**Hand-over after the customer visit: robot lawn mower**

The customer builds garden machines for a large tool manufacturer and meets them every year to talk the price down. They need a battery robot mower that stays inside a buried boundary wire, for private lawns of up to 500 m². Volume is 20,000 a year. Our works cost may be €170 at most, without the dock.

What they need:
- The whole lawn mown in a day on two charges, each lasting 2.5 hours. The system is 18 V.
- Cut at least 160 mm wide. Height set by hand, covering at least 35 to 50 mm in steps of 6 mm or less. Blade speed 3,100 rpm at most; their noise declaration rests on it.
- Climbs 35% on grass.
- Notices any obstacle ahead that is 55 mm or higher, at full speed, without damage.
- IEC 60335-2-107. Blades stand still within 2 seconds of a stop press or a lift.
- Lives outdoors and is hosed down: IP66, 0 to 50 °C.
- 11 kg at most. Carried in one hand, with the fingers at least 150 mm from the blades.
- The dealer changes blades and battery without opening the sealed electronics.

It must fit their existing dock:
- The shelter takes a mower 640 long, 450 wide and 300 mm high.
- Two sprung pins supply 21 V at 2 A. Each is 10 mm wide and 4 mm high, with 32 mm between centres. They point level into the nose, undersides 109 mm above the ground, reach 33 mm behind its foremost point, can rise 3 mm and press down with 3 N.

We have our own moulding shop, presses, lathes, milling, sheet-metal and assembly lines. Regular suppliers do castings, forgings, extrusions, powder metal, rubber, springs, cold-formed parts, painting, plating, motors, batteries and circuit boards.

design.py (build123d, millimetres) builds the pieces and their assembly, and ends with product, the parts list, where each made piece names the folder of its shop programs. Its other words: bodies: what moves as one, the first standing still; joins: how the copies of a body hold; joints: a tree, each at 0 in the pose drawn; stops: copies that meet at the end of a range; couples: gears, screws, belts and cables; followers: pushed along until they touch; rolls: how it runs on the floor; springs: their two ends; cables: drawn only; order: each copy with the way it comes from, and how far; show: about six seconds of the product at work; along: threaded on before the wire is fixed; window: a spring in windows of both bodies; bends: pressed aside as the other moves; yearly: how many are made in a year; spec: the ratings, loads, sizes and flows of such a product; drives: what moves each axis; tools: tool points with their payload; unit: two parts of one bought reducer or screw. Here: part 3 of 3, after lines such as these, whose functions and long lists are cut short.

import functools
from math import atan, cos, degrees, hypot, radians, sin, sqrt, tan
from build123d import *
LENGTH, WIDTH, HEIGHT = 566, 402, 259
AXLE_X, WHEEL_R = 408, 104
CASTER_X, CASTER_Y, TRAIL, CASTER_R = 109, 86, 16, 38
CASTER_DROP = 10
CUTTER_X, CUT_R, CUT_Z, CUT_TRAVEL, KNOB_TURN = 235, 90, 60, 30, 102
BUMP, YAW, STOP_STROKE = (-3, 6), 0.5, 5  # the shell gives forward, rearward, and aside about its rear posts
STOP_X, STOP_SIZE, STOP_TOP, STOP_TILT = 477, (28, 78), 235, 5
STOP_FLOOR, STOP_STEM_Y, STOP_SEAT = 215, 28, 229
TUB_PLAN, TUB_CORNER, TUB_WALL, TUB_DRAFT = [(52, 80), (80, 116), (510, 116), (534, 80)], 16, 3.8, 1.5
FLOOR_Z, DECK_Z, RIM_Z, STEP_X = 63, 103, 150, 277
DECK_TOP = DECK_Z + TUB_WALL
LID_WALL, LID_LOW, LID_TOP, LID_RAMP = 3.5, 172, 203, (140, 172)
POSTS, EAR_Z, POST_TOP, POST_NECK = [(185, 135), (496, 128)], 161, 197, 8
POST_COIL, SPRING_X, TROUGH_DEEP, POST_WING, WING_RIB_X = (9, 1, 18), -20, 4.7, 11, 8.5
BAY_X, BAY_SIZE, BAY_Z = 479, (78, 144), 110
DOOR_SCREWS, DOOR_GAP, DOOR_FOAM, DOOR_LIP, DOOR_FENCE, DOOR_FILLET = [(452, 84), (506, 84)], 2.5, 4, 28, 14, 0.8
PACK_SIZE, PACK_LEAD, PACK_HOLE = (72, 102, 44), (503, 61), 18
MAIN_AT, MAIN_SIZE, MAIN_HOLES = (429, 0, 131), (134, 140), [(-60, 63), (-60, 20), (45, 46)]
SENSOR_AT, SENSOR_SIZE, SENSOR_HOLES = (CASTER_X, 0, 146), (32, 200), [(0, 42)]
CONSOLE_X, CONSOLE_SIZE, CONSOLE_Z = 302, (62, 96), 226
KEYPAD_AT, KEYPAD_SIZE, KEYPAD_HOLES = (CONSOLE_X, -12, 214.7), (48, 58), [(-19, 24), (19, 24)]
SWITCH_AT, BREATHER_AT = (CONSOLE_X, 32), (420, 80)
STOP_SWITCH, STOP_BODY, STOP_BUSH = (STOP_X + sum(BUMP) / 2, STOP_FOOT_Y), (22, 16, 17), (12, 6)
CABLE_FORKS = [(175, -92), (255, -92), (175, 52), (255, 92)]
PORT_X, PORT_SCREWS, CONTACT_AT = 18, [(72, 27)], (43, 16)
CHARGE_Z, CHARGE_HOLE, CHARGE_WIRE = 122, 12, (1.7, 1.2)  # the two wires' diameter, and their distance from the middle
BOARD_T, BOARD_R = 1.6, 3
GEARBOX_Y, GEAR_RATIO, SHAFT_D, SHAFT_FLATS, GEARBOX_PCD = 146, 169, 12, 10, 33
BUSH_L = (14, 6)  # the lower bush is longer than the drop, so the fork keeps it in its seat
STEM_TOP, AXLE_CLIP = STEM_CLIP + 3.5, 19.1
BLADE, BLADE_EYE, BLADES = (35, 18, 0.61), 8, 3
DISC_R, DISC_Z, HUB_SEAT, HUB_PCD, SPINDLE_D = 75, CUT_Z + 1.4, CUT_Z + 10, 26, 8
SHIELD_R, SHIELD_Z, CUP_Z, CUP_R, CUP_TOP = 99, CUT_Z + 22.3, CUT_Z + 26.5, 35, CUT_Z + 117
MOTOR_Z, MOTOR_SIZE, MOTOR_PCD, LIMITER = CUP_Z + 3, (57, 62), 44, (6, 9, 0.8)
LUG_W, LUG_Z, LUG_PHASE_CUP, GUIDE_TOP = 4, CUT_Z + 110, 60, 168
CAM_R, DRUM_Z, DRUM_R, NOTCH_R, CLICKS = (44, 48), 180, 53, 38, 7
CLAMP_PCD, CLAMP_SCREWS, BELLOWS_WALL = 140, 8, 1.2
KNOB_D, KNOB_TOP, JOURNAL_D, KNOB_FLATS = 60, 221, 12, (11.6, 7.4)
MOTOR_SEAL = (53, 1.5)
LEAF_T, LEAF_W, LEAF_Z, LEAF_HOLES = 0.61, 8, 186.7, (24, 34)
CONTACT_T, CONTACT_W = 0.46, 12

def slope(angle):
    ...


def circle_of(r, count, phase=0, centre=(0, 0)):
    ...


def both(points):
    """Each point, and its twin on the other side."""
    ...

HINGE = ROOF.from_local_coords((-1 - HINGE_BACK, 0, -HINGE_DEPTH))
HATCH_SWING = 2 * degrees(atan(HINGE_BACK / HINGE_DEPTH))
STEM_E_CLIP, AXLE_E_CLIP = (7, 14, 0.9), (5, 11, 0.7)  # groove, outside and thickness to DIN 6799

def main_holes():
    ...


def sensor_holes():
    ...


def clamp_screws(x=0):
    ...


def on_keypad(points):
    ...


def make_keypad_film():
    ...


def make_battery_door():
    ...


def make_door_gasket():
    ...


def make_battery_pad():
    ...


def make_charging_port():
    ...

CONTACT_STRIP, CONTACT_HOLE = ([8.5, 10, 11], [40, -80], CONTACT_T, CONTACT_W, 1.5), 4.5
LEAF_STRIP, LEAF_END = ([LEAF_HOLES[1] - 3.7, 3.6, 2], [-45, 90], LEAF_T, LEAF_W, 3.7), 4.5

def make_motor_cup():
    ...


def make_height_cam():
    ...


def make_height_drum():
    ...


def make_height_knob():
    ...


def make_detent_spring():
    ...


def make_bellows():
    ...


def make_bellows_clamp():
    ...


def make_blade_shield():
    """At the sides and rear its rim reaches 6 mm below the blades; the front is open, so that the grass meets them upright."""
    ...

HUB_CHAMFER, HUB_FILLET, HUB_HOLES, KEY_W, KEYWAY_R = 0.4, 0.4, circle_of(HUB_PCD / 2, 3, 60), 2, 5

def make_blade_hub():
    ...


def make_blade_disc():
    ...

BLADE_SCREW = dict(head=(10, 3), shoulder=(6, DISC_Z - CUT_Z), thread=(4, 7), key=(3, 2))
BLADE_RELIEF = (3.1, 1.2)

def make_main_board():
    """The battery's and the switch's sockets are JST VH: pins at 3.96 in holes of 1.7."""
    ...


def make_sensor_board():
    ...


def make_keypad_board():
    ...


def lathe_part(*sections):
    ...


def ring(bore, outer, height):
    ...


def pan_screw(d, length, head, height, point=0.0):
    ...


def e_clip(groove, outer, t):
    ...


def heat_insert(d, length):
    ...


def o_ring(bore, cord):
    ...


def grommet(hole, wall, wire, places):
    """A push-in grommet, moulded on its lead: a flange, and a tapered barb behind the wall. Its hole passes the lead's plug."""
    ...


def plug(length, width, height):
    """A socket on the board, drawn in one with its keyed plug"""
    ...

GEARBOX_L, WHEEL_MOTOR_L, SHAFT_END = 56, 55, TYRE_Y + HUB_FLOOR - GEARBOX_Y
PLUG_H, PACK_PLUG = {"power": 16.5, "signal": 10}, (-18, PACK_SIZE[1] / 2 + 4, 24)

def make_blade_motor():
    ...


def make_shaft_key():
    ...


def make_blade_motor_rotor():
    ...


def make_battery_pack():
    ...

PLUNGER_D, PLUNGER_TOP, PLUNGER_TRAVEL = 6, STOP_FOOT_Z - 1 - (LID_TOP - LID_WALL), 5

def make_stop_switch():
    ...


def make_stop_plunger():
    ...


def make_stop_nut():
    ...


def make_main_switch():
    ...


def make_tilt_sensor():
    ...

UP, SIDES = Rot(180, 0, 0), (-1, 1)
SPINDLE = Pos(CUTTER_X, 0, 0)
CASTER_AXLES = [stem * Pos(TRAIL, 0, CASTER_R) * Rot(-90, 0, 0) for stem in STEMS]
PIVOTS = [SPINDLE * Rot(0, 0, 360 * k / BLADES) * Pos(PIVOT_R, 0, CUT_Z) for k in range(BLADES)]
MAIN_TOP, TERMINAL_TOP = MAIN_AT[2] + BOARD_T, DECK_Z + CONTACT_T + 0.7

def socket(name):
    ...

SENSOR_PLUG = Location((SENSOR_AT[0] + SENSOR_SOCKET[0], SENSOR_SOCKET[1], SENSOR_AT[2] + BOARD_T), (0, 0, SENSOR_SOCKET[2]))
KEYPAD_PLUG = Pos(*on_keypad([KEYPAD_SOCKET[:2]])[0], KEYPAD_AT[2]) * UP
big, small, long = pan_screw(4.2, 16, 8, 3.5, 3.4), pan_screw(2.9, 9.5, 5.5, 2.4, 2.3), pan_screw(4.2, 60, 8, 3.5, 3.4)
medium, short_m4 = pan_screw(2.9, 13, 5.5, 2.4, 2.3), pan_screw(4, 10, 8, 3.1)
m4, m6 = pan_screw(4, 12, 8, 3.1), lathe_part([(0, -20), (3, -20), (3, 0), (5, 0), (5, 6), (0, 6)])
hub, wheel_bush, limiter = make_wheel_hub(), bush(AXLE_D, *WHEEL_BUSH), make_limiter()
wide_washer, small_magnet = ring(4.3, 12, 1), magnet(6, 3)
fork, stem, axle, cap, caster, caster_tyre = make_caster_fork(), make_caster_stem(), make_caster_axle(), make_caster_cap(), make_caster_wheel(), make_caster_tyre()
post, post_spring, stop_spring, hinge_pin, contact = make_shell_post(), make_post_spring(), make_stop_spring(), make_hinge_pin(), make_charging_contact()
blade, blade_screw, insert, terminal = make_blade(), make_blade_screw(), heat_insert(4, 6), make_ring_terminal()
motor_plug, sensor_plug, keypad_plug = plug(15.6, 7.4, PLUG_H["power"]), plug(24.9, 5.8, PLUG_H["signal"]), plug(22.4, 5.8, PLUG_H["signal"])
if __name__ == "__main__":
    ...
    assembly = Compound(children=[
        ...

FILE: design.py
        *[at * caster_tyre for at in CASTER_AXLES],  # Caster tyre
        *[at * Pos(0, 0, -AXLE_CLIP) * axle for at in CASTER_AXLES],  # Caster axle
        *[at * Pos(0, 0, AXLE_CLIP + 0.15) * e_clip(*AXLE_E_CLIP) for at in CASTER_AXLES],  # Axle clip
        SPINDLE * make_motor_cup(),  # Motor cup-1
        SPINDLE * Pos(0, 0, MOTOR_Z - 0.575) * o_ring(*MOTOR_SEAL),  # Motor seal-1
        SPINDLE * make_blade_motor(),  # Blade motor-1
        SPINDLE * make_blade_motor_rotor(),  # Blade motor rotor-1
        SPINDLE * make_blade_shield(),  # Blade shield-1
        *[SPINDLE * Pos(x, y, SHIELD_Z) * limiter for x, y in circle_of(MOTOR_PCD / 2, 4, 45)],  # Compression limiter
        *[SPINDLE * Pos(x, y, SHIELD_Z - LIMITER[2]) * UP * pan_screw(4, 16, 8, 3.1) for x, y in circle_of(MOTOR_PCD / 2, 4, 45)],  # Motor screw with thread lock
        SPINDLE * make_bellows(),  # Bellows-1
        SPINDLE * make_bellows_clamp(),  # Bellows clamp-1
        *[SPINDLE * Pos(x, y, DECK_Z - 3.6) * UP * medium for x, y in clamp_screws()],  # Clamp screw
        SPINDLE * make_shaft_key(),  # Shaft key-1
        SPINDLE * Pos(0, 0, HUB_SEAT) * make_blade_hub(),  # Blade hub-1
        SPINDLE * Pos(0, 0, HUB_SEAT - 3.5) * wide_washer,  # Hub washer-1
        SPINDLE * Pos(0, 0, HUB_SEAT - 3.5) * UP * m4,  # Hub screw with thread lock-1
        SPINDLE * make_blade_disc(),  # Blade disc-1
        *[SPINDLE * Pos(x, y, HUB_SEAT - 3.5) * UP * short_m4 for x, y in HUB_HOLES],  # Disc screw with thread lock
        *[at * Pos(0, 0, DISC_Z - CUT_Z) * UP * insert for at in PIVOTS],  # Disc insert
        *[at * blade for at in PIVOTS],  # Blade
        *[at * blade_screw for at in PIVOTS],  # Blade screw with thread lock
        SPINDLE * make_height_cam(),  # Height cam-1
        SPINDLE * make_height_drum(),  # Height drum-1
        SPINDLE * make_height_knob(),  # Height knob-1
        SPINDLE * Pos(0, 0, KNOB_TOP - 3.7) * big,  # Knob screw-1
        SPINDLE * Pos(0, 0, LID_TOP - 1.6) * o_ring(11.6, 2),  # Knob seal-1
        Pos(CUTTER_X - NOTCH_R, -LEAF_HOLES[1] - LEAF_END, LEAF_Z) * Rot(0, 0, 90) * make_detent_spring(),  # Detent spring-1
        *[Pos(CUTTER_X - NOTCH_R, -y, LEAF_Z) * UP * small for y in LEAF_HOLES],  # Detent screw
        Pos(BAY_X, 0, FLOOR_Z) * make_battery_pack(),  # Battery pack-1
        Pos(BAY_X, 0, BAY_Z - DOOR_FOAM) * make_battery_pad(),  # Battery pad-1
        Pos(*PACK_LEAD, BAY_Z + TUB_WALL) * UP * grommet(PACK_HOLE, TUB_WALL, 4.5, [(0, 0)]),  # Battery grommet-1
        Pos(BAY_X, 0, FLOOR_Z - DOOR_GAP) * make_battery_door(),  # Battery door-1
        Pos(BAY_X, 0, FLOOR_Z - (DOOR_GAP + DOOR_FOAM) / 2) * make_door_gasket(),  # Door gasket-1
        *[Pos(x, y, FLOOR_Z - DOOR_GAP - 3.5) * UP * big for x, y in both(DOOR_SCREWS)],  # Door screw
        Pos(0, 0, 0) * make_charging_port(),  # Charging port-1
        *[Pos(x, y, DECK_Z - 3) * UP * medium for x, y in both(PORT_SCREWS)],  # Port screw
        *[Pos(x + CONTACT_HOLE, y, DECK_Z) * Rot(0, 0, 180) * contact for x, y in both([CONTACT_AT])],  # Charging contact
        *[Pos(x, y, DECK_Z + CONTACT_T) * terminal for x, y in both([CONTACT_AT])],  # Ring terminal
        *[Pos(x, y, DECK_Z) * heat_insert(3, 4) for x, y in both([CONTACT_AT])],  # Contact insert
        *[Pos(x, y, TERMINAL_TOP) * ring(3.2, 7, 0.5) for x, y in both([CONTACT_AT])],  # Contact wave washer
        *[Pos(x, y, TERMINAL_TOP + 0.5) * pan_screw(3, 6, 5.6, 2.4) for x, y in both([CONTACT_AT])],  # Contact screw
        Pos(TUB_PLAN[0][0] + (RIM_Z - CHARGE_Z) * slope(TUB_DRAFT), 0, CHARGE_Z) * Rot(0, 90, 0) * grommet(CHARGE_HOLE, TUB_WALL, CHARGE_WIRE[0], both([(0, CHARGE_WIRE[1])])),  # Lead grommet-1
        Pos(*MAIN_AT) * make_main_board(),  # Main board-1
        Pos(*SENSOR_AT) * make_sensor_board(),  # Sensor board-1
        Pos(*KEYPAD_AT) * make_keypad_board(),  # Keypad board-1
        Pos(*MAIN_AT[:2], MAIN_TOP) * make_tilt_sensor(),  # Tilt sensor-1
        *[Pos(x, y, MAIN_TOP) * small for x, y in main_holes()],  # Main board screw
        *[Pos(x, y, SENSOR_AT[2] + BOARD_T) * small for x, y in sensor_holes()],  # Sensor board screw
        *[Pos(x, y, KEYPAD_AT[2]) * UP * small for x, y in on_keypad(both(KEYPAD_HOLES))],  # Keypad screw
        Pos(*KEYPAD_AT[:2], CONSOLE_Z) * make_keypad_film(),  # Keypad film-1
        Pos(*SWITCH_AT, CONSOLE_Z) * make_main_switch(),  # Main switch-1
        *[Pos(x, y, LID_TOP - LID_WALL) * make_stop_switch() for x, y in both([STOP_SWITCH])],  # Stop switch
        *[Pos(x, y, LID_TOP - LID_WALL) * make_stop_plunger() for x, y in both([STOP_SWITCH])],  # Stop plunger
        *[Pos(x, y, LID_TOP) * make_stop_nut() for x, y in both([STOP_SWITCH])],  # Stop nut
        Pos(*BREATHER_AT, LID_TOP) * lathe_part([(1.5, -6), (3.4, -6), (4.3, -LID_WALL), (4.1, -LID_WALL), (4.1, 0), (7, 0), (7, 3), (6, 4), (0, 4), (0, 2), (1.5, 2)]),  # Breather-1
        *[socket(name) * motor_plug for name in ("left motor", "right motor", "blade motor")],  # Motor plug
        socket("battery") * plug(11.8, 8.5, PLUG_H["power"]),  # Battery plug-1
        socket("switch") * plug(7.9, 8.5, PLUG_H["power"]),  # Switch plug-1
        socket("charge") * plug(7.4, 5.8, PLUG_H["signal"]),  # Charge plug-1
        socket("stop") * plug(12.4, 5.8, PLUG_H["signal"]),  # Stop plug-1
        *[at * sensor_plug for at in (socket("sensor"), SENSOR_PLUG)],  # Sensor plug
        *[at * keypad_plug for at in (socket("keypad"), KEYPAD_PLUG)],  # Keypad plug
    ])


def made(name, material, finish, **more):
    return name, {"folder": name.lower().replace(" ", "_"), "material": material, "finish": finish, **more}


def bought(what, *names, **more):
    return [(name, {"bought": what, **more}) for name in names]


def tapped(d, pitch, points, z0, z1):
    return [{"male": False, "d": d, "pitch": pitch, "from": [x, y, z0], "to": [x, y, z1]} for x, y in points]


def copies(name, last, first=1):
    return [f"{name}-{k}" for k in range(first, last + 1)]


def one(k, *names):
    return [f"{name}-{k}" for name in names]


def put(names, way=None, travel=40, **more):
    return {"put": [names] if isinstance(names, str) else names, **({"from": list(way), "travel": travel} if way else {}), **more}


def group(name, *steps):
    return {"group": name, "steps": list(steps)}


SILVER, SLATE, BLACK = "#8b8c92 paint", "#3d444c plastic", "#17191a plastic"
GEARMOTOR = "wheel gearmotor: brushless motor 42 mm 18 V 20 W 5600 rpm with Hall encoder, on a three-stage planetary gearbox 169:1 4.5 N m with two output ball bearings"
BLADE_MOTOR = "brushless motor 57 mm 18 V 60 W 3100 rpm with Hall encoder and two sealed ball bearings"
STOP_UNIT = "plunger switch IP67 with M12 bush and panel seal, 30 V 1 A, gold contacts, normally closed with positive opening: opens at 1 mm of its 5 mm travel, 3 N"
ABOVE, BENEATH, AHEAD, BEHIND = (0, 0, 1), (0, 0, -1), (-1, 0, 0), (1, 0, 0)
HANDS = list(zip((1, 2), ("left", "right"), SIDES))

PIECES = dict([
    made("Top shell", "ASA", SILVER), made("Hatch", "ASA", SILVER), made("Arch trim left", "ASA", SILVER), made("Arch trim right", "ASA", SILVER),
    made("Bumper band", "ASA", SLATE), made("Roof insert left", "PC", BLACK), made("Roof insert right", "PC", BLACK), made("Stop button", "ASA", "#d8362c plastic"),
    made("Hinge pin", "acetal (POM)", BLACK), made("Shell post", "acetal (POM)", BLACK), made("Skirt", "PP", BLACK),
    made("Post spring", "stainless steel 304", "stainless steel"), made("Stop spring", "stainless steel 304", "stainless steel"),
    made("Chassis tub", "PP-GF30", BLACK), made("Chassis lid", "PC-ABS", BLACK), made("Lid seal", "silicone", "white silicone"),
    # The foam is closed-cell EPDM sponge
    made("Battery door", "PP-GF30", BLACK), made("Door gasket", "foam", "dark grey foam"), made("Battery pad", "foam", "dark grey foam"),
    # The film is clear over the lamps
    made("Charging port", "ASA", BLACK), made("Charging contact", "phosphor bronze", "nickel", flexible=True), made("Keypad film", "PET", "dark grey plastic"),
    made("Wheel hub", "sintered steel", "zinc steel"), made("Wheel rim", "PP-GF30", BLACK), made("Tyre", "TPE", "#34363b rubber"), made("Wheel cover", "ASA", "#1c2124 plastic"), made("Spoke star", "ASA", "#75767a paint"),
    made("Drive mount", "PA6-GF30", BLACK), made("Mount gasket", "rubber EPDM", "black rubber"),
    made("Caster fork", "PA6-GF30", BLACK), made("Caster wheel", "PP", BLACK), made("Caster tyre", "TPE", "black rubber"), made("Caster cap", "TPE", "black rubber"),
    made("Caster stem", "stainless steel 304", "stainless steel"), made("Caster axle", "stainless steel 304", "stainless steel"),
    made("Motor cup", "PA6-GF30", BLACK), made("Blade shield", "PP-GF30", BLACK), made("Blade disc", "PA6-GF30", BLACK),
    made("Blade hub", "aluminium 6061-T6", "anodised aluminium", threads=tapped(4, 0.7, HUB_HOLES, 0, 8)),
    made("Blade", "stainless steel 420", "stainless steel"), made("Blade screw with thread lock", "stainless steel 304", "stainless steel", folder="blade_screw",
         threads=[{"male": True, "d": 4, "pitch": 0.7, "from": [0, 0, BLADE_SCREW["shoulder"][1] + BLADE_RELIEF[1]], "to": [0, 0, BLADE_SCREW["shoulder"][1] + BLADE_SCREW["thread"][1]]}]),
    made("Bellows", "rubber EPDM", "black rubber"), made("Bellows clamp", "PP-GF30", BLACK),
    made("Height cam", "acetal (POM)", "white plastic"), made("Height drum", "PA6-GF30", BLACK), made("Height knob", "ASA", SLATE),
    made("Detent spring", "stainless spring steel 301", "stainless steel", flexible=True),
    made("Main board", "FR4", "green"), made("Sensor board", "FR4", "green"), made("Keypad board", "FR4", "green"),
    *bought("TAPPING 4.2x16", "Lid screw", "Skirt screw", "Band screw", "Mount screw", "Door screw", "Knob screw", finish="stainless steel"),
    *bought("TAPPING 2.9x9.5", "Insert screw", "Hinge screw", "Stop screw", "Detent screw", "Main board screw", "Sensor board screw", "Keypad screw", finish="stainless steel"),
    *bought("TAPPING 2.9x13", "Trim screw", "Clamp screw", "Port screw", finish="stainless steel"),
    *bought("TAPPING 4.2x60", "Post screw", finish="stainless steel"),
    *bought("ISO7045 M4x12", "Gearbox screw with thread lock", "Hub screw with thread lock", finish="stainless steel"),
    *bought("ISO7045 M4x16", "Motor screw with thread lock", finish="stainless steel"),
    *bought("flanged compression limiter for M4, 4.3 x 6 x 7.2 under a flange of 9 x 0.8", "Compression limiter", material="stainless steel 304", finish="stainless steel"),
    *bought("ISO7045 M3x6", "Contact screw", finish="stainless steel"), *bought("DIN137 M3", "Contact wave washer", finish="stainless steel"), *bought("INSERT M3x4", "Contact insert"),
    *bought("ISO7045 M4x10", "Disc screw with thread lock", finish="stainless steel"),
    *bought("bonded sealing washer M4, 4.1 x 7.2 x 1, stainless with an NBR lip", "Sealing washer", material="stainless steel 304", finish="stainless steel"),
    *bought("ISO4762 M6x20", "Wheel screw with thread lock", finish="stainless steel"),
    *bought("ISO7089 M4", "Stop washer", finish="stainless steel"),
    *bought("wide washer ISO 7093, 4.3 x 12 x 1", "Post washer", "Hub washer", material="stainless steel 304", finish="stainless steel"),
    *bought("mudguard washer 4.3 x 20 x 1.25", "Front post washer", material="stainless steel 304", finish="stainless steel"),
    *bought("wide washer ISO 7093, 6.4 x 18 x 1.6", "Wheel washer", material="stainless steel 304", finish="stainless steel"),
    *bought("DIN6799 7", "Stem clip", finish="stainless steel"), *bought("DIN6799 5", "Axle clip", finish="stainless steel"), *bought("INSERT M4x6", "Disc insert"),
    *bought("MAGNET 6x3", "Catch magnet", "Lift magnet"), *bought("MAGNET 20x5", "Bump magnet"), *bought("ORING 11.6x2", "Knob seal"), *bought("ORING 53x1.5", "Motor seal"),
    *bought("parallel key DIN 6885, 2 x 2 x 10", "Shaft key", material="stainless steel 304", finish="stainless steel"),
    *[entry for place, length in zip(("Lower", "Upper"), BUSH_L) for entry in bought(f"flanged plain bush 8 x 10 x {length + 1}", f"{place} caster bush", material="acetal (POM)", finish="grey plastic")],
    *bought("flanged plain bush 6 x 8 x 6", "Caster wheel bush", material="acetal (POM)", finish="grey plastic"),
    *bought("radial shaft seal 12 x 19 x 5", "Shaft seal", material="rubber NBR", finish="black rubber"),
    *bought("cable grommet for an 18 mm hole, moulded on the finished battery lead", "Battery grommet", material="rubber EPDM", finish="black rubber"),
    *bought("cable grommet for a 12 mm hole, moulded on the finished charging lead", "Lead grommet", material="rubber EPDM", finish="black rubber"),
    *bought("push-in membrane vent for an 8 mm hole, IP67", "Breather", material="TPE", finish="black rubber", grams=1),
    *bought(GEARMOTOR, "Wheel gearbox", finish="steel", grams=230, threads=tapped(4, 0.7, circle_of(GEARBOX_PCD / 2, 4, 45), 0, -10)),
    *bought(GEARMOTOR, "Wheel shaft", finish="stainless steel", grams=130, threads=tapped(6, 1, [(0, 0)], SHAFT_END, SHAFT_END - 18)),
    *bought(GEARMOTOR, "Wheel motor", finish="black paint", grams=270), *bought(GEARMOTOR, "Wheel motor rotor", finish="steel", grams=70),
    *bought(BLADE_MOTOR, "Blade motor", finish="aluminium", grams=480, threads=tapped(4, 0.7, circle_of(MOTOR_PCD / 2, 4, 45), MOTOR_Z, MOTOR_Z + 10)),
    *bought(BLADE_MOTOR, "Blade motor rotor", finish="stainless steel", grams=190, threads=tapped(4, 0.7, [(0, 0)], HUB_SEAT - 2, HUB_SEAT + 11)),
    *bought("lithium-ion battery pack 18 V 4 Ah 72 Wh (21 V full), ten 18650 cells 5S2P, with protection board, thermistor and a 3-way socket", "Battery pack", finish="#5468c8 plastic", grams=600),
    *bought("snap-in rocker switch 21 x 15, 10 A 24 V, IP66, with sealing cap and panel gasket", "Main switch", material="PA6", finish=BLACK, grams=5),
    *bought(STOP_UNIT, "Stop switch", finish=BLACK, grams=14, threads=[{"male": True, "d": STOP_BUSH[0], "pitch": 1, "from": [0, 0, STOP_BUSH[1]], "to": [0, 0, 0]}]),
    *bought(STOP_UNIT, "Stop plunger", finish="stainless steel", grams=3),
    *bought("panel nut M12 x 1, 14 across flats, 2 high", "Stop nut", material="stainless steel 304", finish="stainless steel", threads=tapped(STOP_BUSH[0], 1, [(0, 0)], 0, 2)),
    *bought("crimp ring terminal M3, 0.25 to 0.5 mm2", "Ring terminal", material="copper", finish="tin"),
    *bought("Micro-Fit 3.0 connector, 8 ways, 5 A: socket and plug", "Motor plug", finish=BLACK, grams=4),
    *bought("JST VH connector, 3 ways, 10 A: socket and plug", "Battery plug", finish="white plastic", grams=3),
    *bought("JST VH connector, 2 ways, 10 A: socket and plug", "Switch plug", finish="white plastic", grams=2),
    *bought("three-axis accelerometer 3 x 3 x 1, surface-mounted", "Tilt sensor", finish=BLACK, grams=0.02),
    *[entry for name, ways in (("Charge", 2), ("Stop", 4), ("Sensor", 9), ("Keypad", 8)) for entry in bought(f"JST XH connector, {ways} ways, 3 A: socket and plug", f"{name} plug", finish="white plastic", grams=1)],
])

BODIES = {
    "chassis": ["Chassis tub-1"],
    "shell": [*one(1, "Top shell", "Bumper band", "Skirt", "Arch trim left", "Arch trim right", "Roof insert left", "Roof insert right", "Catch magnet", "Bump magnet"),
              *copies("Band screw", 6), *copies("Trim screw", 6), *copies("Insert screw", 2), *copies("Hinge pin", 2), *copies("Hinge screw", 4), *copies("Stop spring", 2),
              *copies("Skirt screw", 6), *copies("Shell post", 4), *copies("Front post washer", 2), *copies("Post washer", 2), *copies("Post screw", 4)],
    "hatch": ["Hatch-1", "Catch magnet-2"],
    "stop button": ["Stop button-1", *copies("Stop washer", 2), *copies("Stop screw", 2)],
    **{f"{hand} plunger": one(k, "Stop plunger") for k, hand, _ in HANDS},
    "knob": one(1, "Height cam", "Height drum", "Height knob", "Knob screw"),
    "deck": [*one(1, "Motor cup", "Motor seal", "Blade motor", "Blade shield"), *copies("Compression limiter", 4), *copies("Motor screw with thread lock", 4)],
    "disc": [*one(1, "Blade motor rotor", "Shaft key", "Blade hub", "Hub washer", "Hub screw with thread lock", "Blade disc"),
             *copies("Disc screw with thread lock", 3), *copies("Disc insert", BLADES), *copies("Blade screw with thread lock", BLADES)],
    **{f"blade {k}": [f"Blade-{k}"] for k in range(1, BLADES + 1)},
    **{f"{hand} wheel": one(k, "Wheel rim", "Wheel hub", "Tyre", "Wheel cover", "Spoke star", "Wheel washer", "Wheel screw with thread lock", "Wheel shaft") for k, hand, _ in HANDS},
    **{f"{hand} rotor": one(k, "Wheel motor rotor") for k, hand, _ in HANDS},
    **{f"{hand} caster": one(k, "Caster fork", "Caster stem", "Stem clip", "Lift magnet", "Caster axle", "Axle clip") for k, hand, _ in HANDS},
    **{f"{hand} caster wheel": [*one(k, "Caster wheel", "Caster tyre"), *copies("Caster wheel bush", 2 * k, 2 * k - 1)] for k, hand, _ in HANDS},
}

MAIN_PLUGS = [*copies("Motor plug", 3), *one(1, "Battery plug", "Switch plug", "Charge plug", "Stop plug", "Sensor plug", "Keypad plug")]
JOINS = [
    *[[f"{a}-{k}", f"{b}-{k}", how] for k in (1, 2) for a, b, how in (
        ("Wheel rim", "Wheel hub", "overmould"), ("Tyre", "Wheel rim", "overmould"), ("Caster tyre", "Caster wheel", "overmould"), ("Wheel cover", "Wheel rim", "snap"), ("Spoke star", "Wheel cover", "weld"),
        ("Shaft seal", "Drive mount", "press"), ("Caster fork", "Caster stem", "overmould"), ("Lift magnet", "Caster stem", "glue"))],
    # Grommets and breather are also held by their barbs, and bushes and caps are captive
    *[[name, "Chassis tub-1", "press"] for name in (*copies("Lower caster bush", 2), *copies("Upper caster bush", 2), *copies("Caster cap", 2), "Lead grommet-1", "Battery grommet-1")],
    *[[name, f"Caster wheel-{k}", "press"] for k in (1, 2) for name in copies("Caster wheel bush", 2 * k, 2 * k - 1)],
    # Inserts are knurled, and melted in
    *[[name, "Blade disc-1", "press"] for name in copies("Disc insert", BLADES)], *[[name, "Charging port-1", "press"] for name in copies("Contact insert", 2)],
    # Lift and bump magnets are set in north pole up
    ["Catch magnet-1", "Top shell-1", "glue"], ["Catch magnet-2", "Hatch-1", "glue"], ["Bump magnet-1", "Top shell-1", "glue"],
    ["Keypad film-1", "Chassis lid-1", "glue"], ["Battery pad-1", "Battery pack-1", "glue"], ["Breather-1", "Chassis lid-1", "press"], ["Main switch-1", "Chassis lid-1", "snap"],
    # Only the sockets are soldered; the plugs pull out
    *[[name, "Main board-1", "solder"] for name in MAIN_PLUGS], ["Sensor plug-2", "Sensor board-1", "solder"], ["Keypad plug-2", "Keypad board-1", "solder"],
    ["Tilt sensor-1", "Main board-1", "solder"],
]


def joint(name, kind, on, moves, at, axis, **more):
    return {"name": name, "type": kind, "on": on, "moves": moves, "at": list(at), "axis": list(axis), **more}


JOINTS = [
    *[entry for k, hand, side in HANDS for entry in (
        joint(f"{hand} wheel", "hinge", "chassis", f"{hand} wheel", (AXLE_X, side * GEARBOX_Y, WHEEL_R), (0, -1, 0)),
        joint(f"{hand} rotor", "hinge", "chassis", f"{hand} rotor", (AXLE_X, side * (GEARBOX_Y - GEARBOX_L), WHEEL_R), (0, -1, 0)),
        # The swivel has no stop and turns on without end; its range is one turn
        joint(f"{hand} swivel", "turn-slide", "chassis", f"{hand} caster", (CASTER_X, side * CASTER_Y, DECK_Z + 10), ABOVE, range={"slide": [-CASTER_DROP, 0], "turn": [-180, 180]}, lifted=True, holds_by="load"),
        joint(f"{hand} caster axle", "hinge", f"{hand} caster", f"{hand} caster wheel", (CASTER_X + TRAIL, side * CASTER_Y, CASTER_R), (0, -1, 0)))],
    joint("height knob", "hinge", "chassis", "knob", (CUTTER_X, 0, DRUM_Z), ABOVE, range=[0, KNOB_TURN], holds_by=["Detent spring-1", "Height drum-1"]),
    joint("cutting height", "slide", "chassis", "deck", (CUTTER_X, 0, GUIDE_TOP), ABOVE, range=[-CUT_TRAVEL, 0]),
    joint("spindle", "hinge", "deck", "disc", (CUTTER_X, 0, MOTOR_Z), ABOVE),
    *[joint(f"blade pivot {k}", "hinge", "disc", f"blade {k}", at.position, ABOVE) for k, at in enumerate(PIVOTS, 1)],
    # Four springs centre the shell with 22 N, and take 0.4 J of a bump; the rear posts keep to their line, and the nose gives 4 mm to either side
    joint("bump", "turn-slide", "chassis", "shell", (POSTS[1][0], 0, EAR_Z), BEHIND, about=list(ABOVE), range={"slide": list(BUMP), "turn": [-YAW, YAW]}),
    joint("hatch", "hinge", "shell", "hatch", HINGE, (0, 1, 0), range=[0, round(HATCH_SWING, 1)], holds_by="hand"),
    joint("stop", "slide", "shell", "stop button", (STOP_X, 0, STOP_FLOOR), ABOVE, range=[-STOP_STROKE, 0]),
    *[joint(f"{hand} plunger", "slide", "chassis", f"{hand} plunger", (STOP_SWITCH[0], side * STOP_SWITCH[1], LID_TOP), ABOVE, range=[-PLUNGER_TRAVEL, 0]) for _, hand, side in HANDS],
]


def way(x, y, z, heading, body="chassis"):
    return [body, [x, y, z], list(heading)]


def into(name, kind):
    x, y, z = socket(name).position
    return way(x, y, z + PLUG_H[kind], BENEATH)


def ribbon(*points):
    """A flat lead of eight or nine cores, drawn by its supply and ground cores"""
    return [{"d": 1.2, "finish": colour, "through": [way(x, y + side * 0.65, z, heading) for _, (x, y, z), heading in points]} for side, colour in zip(SIDES, ("white plastic", "red plastic"))]


# Rails: PACK, 18 V (21 V full), from the battery through a 10 A fuse and the main switch. DRIVE, the same volts, held to 8 A by the
# controller, behind a transistor that is on only while the stop latch is set and the controller allows it. Either stop switch, or a broken
# lead, clears the latch, and only the START key sets it again; the controller reads both switches and the rail, and brakes the blade.
# 12 V, 0.3 A for gate drivers and motor encoders, and from that 3.3 V, 0.6 A for logic and radio, by step-down converters.
# CHARGE, 21 V, 2 A from the dock's contacts by two 0.34 mm2 wires, through a 3 A fuse, a shunt, a diode and a transistor that the controller
# turns on only between 0 and 45 C, and off when the pack is full. Each motor has a three-phase bridge on the main board,
# which drives it with sine currents and also brakes it, and one lead of three 0.5 mm2 phases and five Hall wires (wheels 1.5 A, blade 3.7 A, and 6 A as it starts).
# Boundary coils, lift and bump sensors come in by the sensor ribbon, keys and lamps by the keypad ribbon, each stop switch by its own lead.
# The tilt sensor lies on the main board; at 25 degrees the controller stops the blades.
CABLES = [
    # A wheel motor's lead leaves its end cap along the axle, so that it goes through the tub's bore ahead of the motor
    *[{"d": 5, "finish": "black rubber", "through": [way(AXLE_X - 10, side * (GEARBOX_Y - GEARBOX_L - WHEEL_MOTOR_L), WHEEL_R, (0, -side, 0)), way(369, side * 6, WHEEL_R, AHEAD), way(349, side * 10, 124, (0, side * 0.3, 1)),
                                                     way(346, side * 24, 150, (-0.1, side * 0.6, 1)), way(359, side * 39, 167, (1, side * 0.4, 0)), into(f"{hand} motor", "power")]} for _, hand, side in HANDS],
    {"d": 4.2, "finish": "black rubber", "through": [way(CUTTER_X + 22, 0, MOTOR_Z + MOTOR_SIZE[1], ABOVE, "deck"), way(CUTTER_X + 22, 0, DRUM_Z + 1, ABOVE), way(271, 0, 195, BEHIND), way(287, 0, 194, (1, 0, -0.2)),
                                                   way(305, 0, 172, (0.2, 0, -1)), way(324, 0, 152, BEHIND), way(343, 0, 160, (1, 0, 0.7)), way(358, 0, 166, BEHIND), into("blade motor", "power")]},
    {"d": 4.5, "finish": "red rubber", "through": [way(*Vector(BAY_X, 0, FLOOR_Z) + PACK_PLUG, BEHIND), way(482, 56, FLOOR_Z + PACK_PLUG[2], (1, 0.1, 0)), way(*PACK_LEAD, BAY_Z - 2, ABOVE), way(*PACK_LEAD, 150, ABOVE),
                                                 way(496, 40, 171, (-0.4, -1, 0)), way(487, 18, 169, (-0.4, -1, -0.15)), into("battery", "power")]},
    {"d": 4, "finish": "red rubber", "through": [way(*SWITCH_AT, CONSOLE_Z - 17.1, BENEATH), way(326, 30, 183, BEHIND), way(420, -4, 178, (1, -0.35, 0)), way(470, -22, 172, (1, -0.2, -0.2)), into("switch", "power")]},
    *[{"d": 3, "finish": "black rubber", "through": [way(STOP_SWITCH[0] - STOP_BODY[0] / 2, side * STOP_SWITCH[1], 187, AHEAD), way(432, side * 14, 185, (-1, -0.2, 0)),
                                                     way(408, side * 4 - 40, 181 + 2 * side, (0, -1, 0)), way(434, side * 2 - 72, 175, BEHIND), into("stop", "signal")]} for side in SIDES],
    *ribbon(way(*KEYPAD_PLUG.position - Vector(0, 0, PLUG_H["signal"]), BENEATH), way(330, -50, 183, (1, -0.4, -0.2)), way(410, -63, 170, (1, 0, -0.2)), into("keypad", "signal")),
    *ribbon(way(*SENSOR_PLUG.position + Vector(0, 0, PLUG_H["signal"]), ABOVE), way(126, -25, 164, (1, -0.7, 0)), way(148, -72, 135, (0.4, -1, -0.8)),
            *(way(x, y, DECK_TOP + 11, BEHIND) for x, y in CABLE_FORKS[:2]), way(340, -92, 135, (1, 0, 0.4)), way(388, -70, 156, (1, 0.5, 0)), into("sensor", "signal")),
    *[{"d": CHARGE_WIRE[0], "finish": colour, "through": [way(CONTACT_AT[0] + 5, side * CONTACT_AT[1], DECK_Z + 4.4, ABOVE), way(42.5, side * 9, CHARGE_Z - 2, (-0.1, -side, 0.5)),
                                             way(50, side * CHARGE_WIRE[1], CHARGE_Z, BEHIND), way(62, side * CHARGE_WIRE[1], CHARGE_Z, BEHIND),
                                             way(CASTER_X, 20 + side * 2, 122, (1, 0.3, 0)), way(150, 42 + side * 2, 121, (1, 0.5, 0)), *(way(x, y, DECK_TOP + 12 + side * 1.3, BEHIND) for x, y in CABLE_FORKS[2:]),
                                             way(340, 92, 135 + side * 1.3, (1, 0, 0.4)), way(440, 62, 162 + side * 1.3, (1, -0.6, 0)), into("charge", "signal")]}
      for side, colour in zip(SIDES, ("black rubber", "red rubber"))],
]

ORDER = [
    put("Chassis tub-1"), put(copies("Lower caster bush", 2), BENEATH), put(copies("Upper caster bush", 2), ABOVE),
    put("Lead grommet-1", AHEAD, 10), put("Battery grommet-1", ABOVE, 10),
    *[step for k, hand, side in HANDS for step in (
        group(f"{hand} roller", put(f"Caster wheel-{k}"), put(f"Caster tyre-{k}", (0, side, 0)), *(put(f"Caster wheel bush-{2 * k - 1 + n}", (0, end, 0)) for n, end in enumerate(SIDES))),
        group(f"{hand} caster", put(f"Caster stem-{k}"), put(f"Caster fork-{k}", ABOVE, 110), put(f"@{hand} roller", BENEATH, 60),
              put(f"Caster axle-{k}", (0, -1, 0), 50), put(f"Axle clip-{k}", AHEAD, 20)),
        put(f"@{hand} caster", BENEATH, 80), put(f"Stem clip-{k}", AHEAD, 16))],
    put(copies("Lift magnet", 2), ABOVE), put(copies("Caster cap", 2), ABOVE),
    put("Bellows-1", BENEATH), put("Bellows clamp-1", BENEATH), put(copies("Clamp screw", CLAMP_SCREWS), BENEATH),
    put("Height cam-1", ABOVE, 60), put("Motor cup-1", ABOVE, 110), put("Motor seal-1", ABOVE, 120), put(one(1, "Blade motor", "Blade motor rotor"), ABOVE, 120),
    put("Shaft key-1", BEHIND, 6), put("Blade shield-1", BENEATH), put(copies("Compression limiter", 4), BENEATH), put(copies("Motor screw with thread lock", 4), BENEATH),
    put("Blade hub-1", BENEATH), put("Hub washer-1", BENEATH), put("Hub screw with thread lock-1", BENEATH),
    group("disc", put("Blade disc-1"), put(copies("Disc insert", BLADES), BENEATH), put(copies("Blade", BLADES), BENEATH), put(copies("Blade screw with thread lock", BLADES), BENEATH)),
    put("@disc", BENEATH), put(copies("Disc screw with thread lock", 3), BENEATH),
    *[step for k, hand, side in HANDS for out in [(0, side, 0)] for step in (
        group(f"{hand} drive", put(f"Drive mount-{k}"), put(f"Shaft seal-{k}", out), put(one(k, "Wheel gearbox", "Wheel shaft", "Wheel motor", "Wheel motor rotor"), (0, -side, 0), 80),
              put(copies("Sealing washer", 4 * k, 4 * k - 3), out), put(copies("Gearbox screw with thread lock", 4 * k, 4 * k - 3), out), put(f"Mount gasket-{k}", (0, -side, 0), 120)),
        put(f"@{hand} drive", out, 120), put(copies("Mount screw", 4 * k, 4 * k - 3), out))],
    group("port", put("Charging port-1"), put(copies("Contact insert", 2), ABOVE), put(copies("Charging contact", 2), BEHIND, 65)),
    put("@port", BENEATH, 60), put(copies("Port screw", 2), BENEATH),
    put(copies("Ring terminal", 2), path=[[0, 0, 10], [-6, 0, 12], [0, 0, 50]]), put(copies("Contact wave washer", 2), ABOVE, 60), put(copies("Contact screw", 2), ABOVE, 60),
    group("main board", put("Main board-1"), put("Tilt sensor-1", ABOVE), put(MAIN_PLUGS, ABOVE)), put("@main board", ABOVE), put(copies("Main board screw", 6), ABOVE),
    group("sensor board", put("Sensor board-1"), put("Sensor plug-2", ABOVE)), put("@sensor board", ABOVE), put(copies("Sensor board screw", 2), ABOVE),
    put("Height drum-1", ABOVE), put("Lid seal-1", ABOVE),
    group("keypad", put("Keypad board-1"), put("Keypad plug-2", BENEATH)),
    group("lid", put("Chassis lid-1"), put("@keypad", BENEATH, 80), put(copies("Keypad screw", 4), BENEATH), put(one(1, "Keypad film", "Main switch", "Breather"), ABOVE),
          *(put(one(k, "Stop switch", "Stop plunger"), BENEATH, 70) for k in (1, 2)), put(copies("Stop nut", 2), ABOVE), put("Detent spring-1", BENEATH, 60), put(copies("Detent screw", 2), BENEATH)),
    put("@lid", ABOVE, 80), put(copies("Lid screw", 14), ABOVE), put("Knob seal-1", ABOVE), put("Height knob-1", ABOVE), put("Knob screw-1", ABOVE),
    group("pack", put("Battery pack-1"), put("Battery pad-1", ABOVE)), put("@pack", BENEATH, 60), group("door", put("Battery door-1"), put("Door gasket-1", ABOVE)), put("@door", BENEATH), put(copies("Door screw", 4), BENEATH),
    put(copies("Post spring", 4), ABOVE), put(copies("Shell post", 4), ABOVE),
    group("hatch", put("Hatch-1"), put("Catch magnet-2", BENEATH)),
    group("shell", put("Top shell-1"), put("Catch magnet-1", ABOVE), put("Bump magnet-1", BENEATH, 60),
          put(one(1, "Roof insert left", "Roof insert right"), ABOVE), put(copies("Insert screw", 2), BENEATH),
          put("@hatch", ABOVE), *(put(f"Hinge pin-{k}", path=[[0, side * 5, 0], [0, 0, -130]]) for k, _, side in HANDS), put(copies("Hinge screw", 4), BENEATH),
          put(copies("Stop spring", 2), ABOVE), put("Stop button-1", ABOVE), put(copies("Stop washer", 2), BENEATH), put(copies("Stop screw", 2), BENEATH),
          put("Bumper band-1", BENEATH, 60), put(copies("Band screw", 6), BENEATH, 120),
          *(put(f"Arch trim {hand}-1", path=[[0, side * 3, -3], [0, side * 60, 0]]) for _, hand, side in HANDS), put(copies("Trim screw", 6), BENEATH)),
    put("@shell", ABOVE, 150), put([*copies("Front post washer", 2), *copies("Post washer", 2)], BENEATH), put(copies("Post screw", 4), BENEATH, 70),
    put("Skirt-1", BENEATH, 110), put(copies("Skirt screw", 6), BENEATH, 70),
    *[step for k, hand, side in HANDS for out in [(0, side, 0)] for step in (
        group(f"{hand} wheel", put(f"Wheel hub-{k}"), put(f"Wheel rim-{k}", out), put(f"Tyre-{k}", out, 50)), put(f"@{hand} wheel", out, 60), put(f"Wheel washer-{k}", out), put(f"Wheel screw with thread lock-{k}", out),
        group(f"{hand} cover", put(f"Wheel cover-{k}"), put(f"Spoke star-{k}", out)), put(f"@{hand} cover", out))],
]

product = {
    "name": "Robotic lawn mower",
    "yearly": 20000,
    "pieces": PIECES,
    "bodies": BODIES,
    "joins": JOINS,
    "joints": JOINTS,
    "stops": [
        *[{"joint": "bump.slide", "at": at, "between": [name, "Chassis tub-1"]} for at, name in zip(BUMP, one(1, "Top shell", "Bumper band"))],
        *[{"joint": "bump.turn", "at": at, "between": ["Shell post-1", "Chassis lid-1"]} for at in (-YAW, YAW)],
        {"joint": "hatch", "at": 0, "between": ["Hatch-1", "Top shell-1"]}, {"joint": "hatch", "at": round(HATCH_SWING, 1), "between": ["Hatch-1", "Top shell-1"]},
        {"joint": "stop", "at": 0, "between": ["Stop washer-1", "Top shell-1"]}, {"joint": "stop", "at": -STOP_STROKE, "between": ["Stop button-1", "Top shell-1"]},
        *[{"joint": "height knob", "at": at, "between": ["Height cam-1", "Motor cup-1"]} for at in (0, KNOB_TURN)],
        *[entry for k, hand, _ in HANDS for entry in ({"joint": f"{hand} swivel.slide", "at": 0, "between": one(k, "Caster fork", "Lower caster bush")},
                                                      {"joint": f"{hand} swivel.slide", "at": -CASTER_DROP, "between": one(k, "Stem clip", "Upper caster bush")})],
    ],
    "couples": [{"follows": f"{hand} rotor", "drive": f"{hand} wheel", "ratio": GEAR_RATIO, "between": one(k, "Wheel motor rotor", "Wheel shaft"), "unit": True} for k, hand, _ in HANDS],
    "followers": [{"joint": "cutting height", "between": ["Motor cup-1", "Height cam-1"], "toward": -1},
                  *[{"joint": f"{hand} plunger", "between": [f"Stop plunger-{k}", "Stop button-1"], "toward": 1} for k, hand, _ in HANDS]],
    "bends": [["Detent spring-1", "Height drum-1"]],
    "springs": [
        *[{"copy": f"Post spring-{k}", "from": ["shell", [x + SPRING_X - POST_COIL[2] / 2, y, EAR_Z]], "to": ["chassis", [x + SPRING_X + POST_COIL[2] / 2, y, EAR_Z]], "window": True}
          for k, (x, y) in enumerate(both(POSTS), 1)],
        *[{"copy": f"Stop spring-{k}", "from": ["shell", [x, y, STOP_FLOOR]], "to": ["stop button", [x, y, STOP_SEAT]]} for k, (x, y) in enumerate(both([(STOP_X, STOP_STEM_Y)]), 1)],
        {"copy": "Bellows-1", "from": ["chassis", [CUTTER_X, 0, DECK_Z]], "to": ["deck", [CUTTER_X, 0, SHIELD_Z + 3]]},
    ],
    "rolls": {"along": list(AHEAD), "wheels": [entry for k, hand, _ in HANDS for entry in ([f"{hand} wheel", f"Tyre-{k}"], [f"{hand} caster axle", f"Caster tyre-{k}"])]},
    "drives": [
        *[{"joint": f"{hand} wheel", "by": one(k, "Wheel motor", "Wheel motor rotor"), "rated": 2.6, "peak": 4.5, "speed": round(degrees(350 / WHEEL_R))} for k, hand, _ in HANDS],
        {"joint": "spindle", "by": one(1, "Blade motor", "Blade motor rotor"), "rated": 0.18, "peak": 0.3, "speed": 3100 * 6},
    ],
    "tools": [{"on": "Blade disc-1", "at": [CUTTER_X + DISC_R - 1, 0, DISC_Z], "payload_kg": 0}],
    "cables": CABLES,
    "order": ORDER,
    "show": [
        {"move": {"hatch": 125}, "seconds": 0.7}, {"move": {"height knob": 4 * KNOB_TURN / (CLICKS - 1)}, "seconds": 0.7}, {"move": {"hatch": 0}, "seconds": 0.6},
        {"move": {"roll": 600, "spindle": 2880}, "seconds": 2.4, "steady": True},
        {"move": {"bump.slide": BUMP[1], "spindle": 3240}, "seconds": 0.3, "steady": True},
        {"move": {"bump.slide": 0, "roll": 380, "spindle": 4680, "left swivel.turn": 180, "right swivel.turn": -180}, "seconds": 1.2, "steady": True},
        {"move": {"stop": -STOP_STROKE, "spindle": 4860}, "seconds": 0.4}, {"move": {"stop": 0}, "seconds": 0.2},
    ],
    "spec": {"size": [LENGTH, WIDTH, HEIGHT], "grams": 9800, "volts": 18, "watts": 29, "run_hours": 2.5, "ip": 66, "use": "outdoor", "celsius": [0, 50], "rpm": 3100},
}
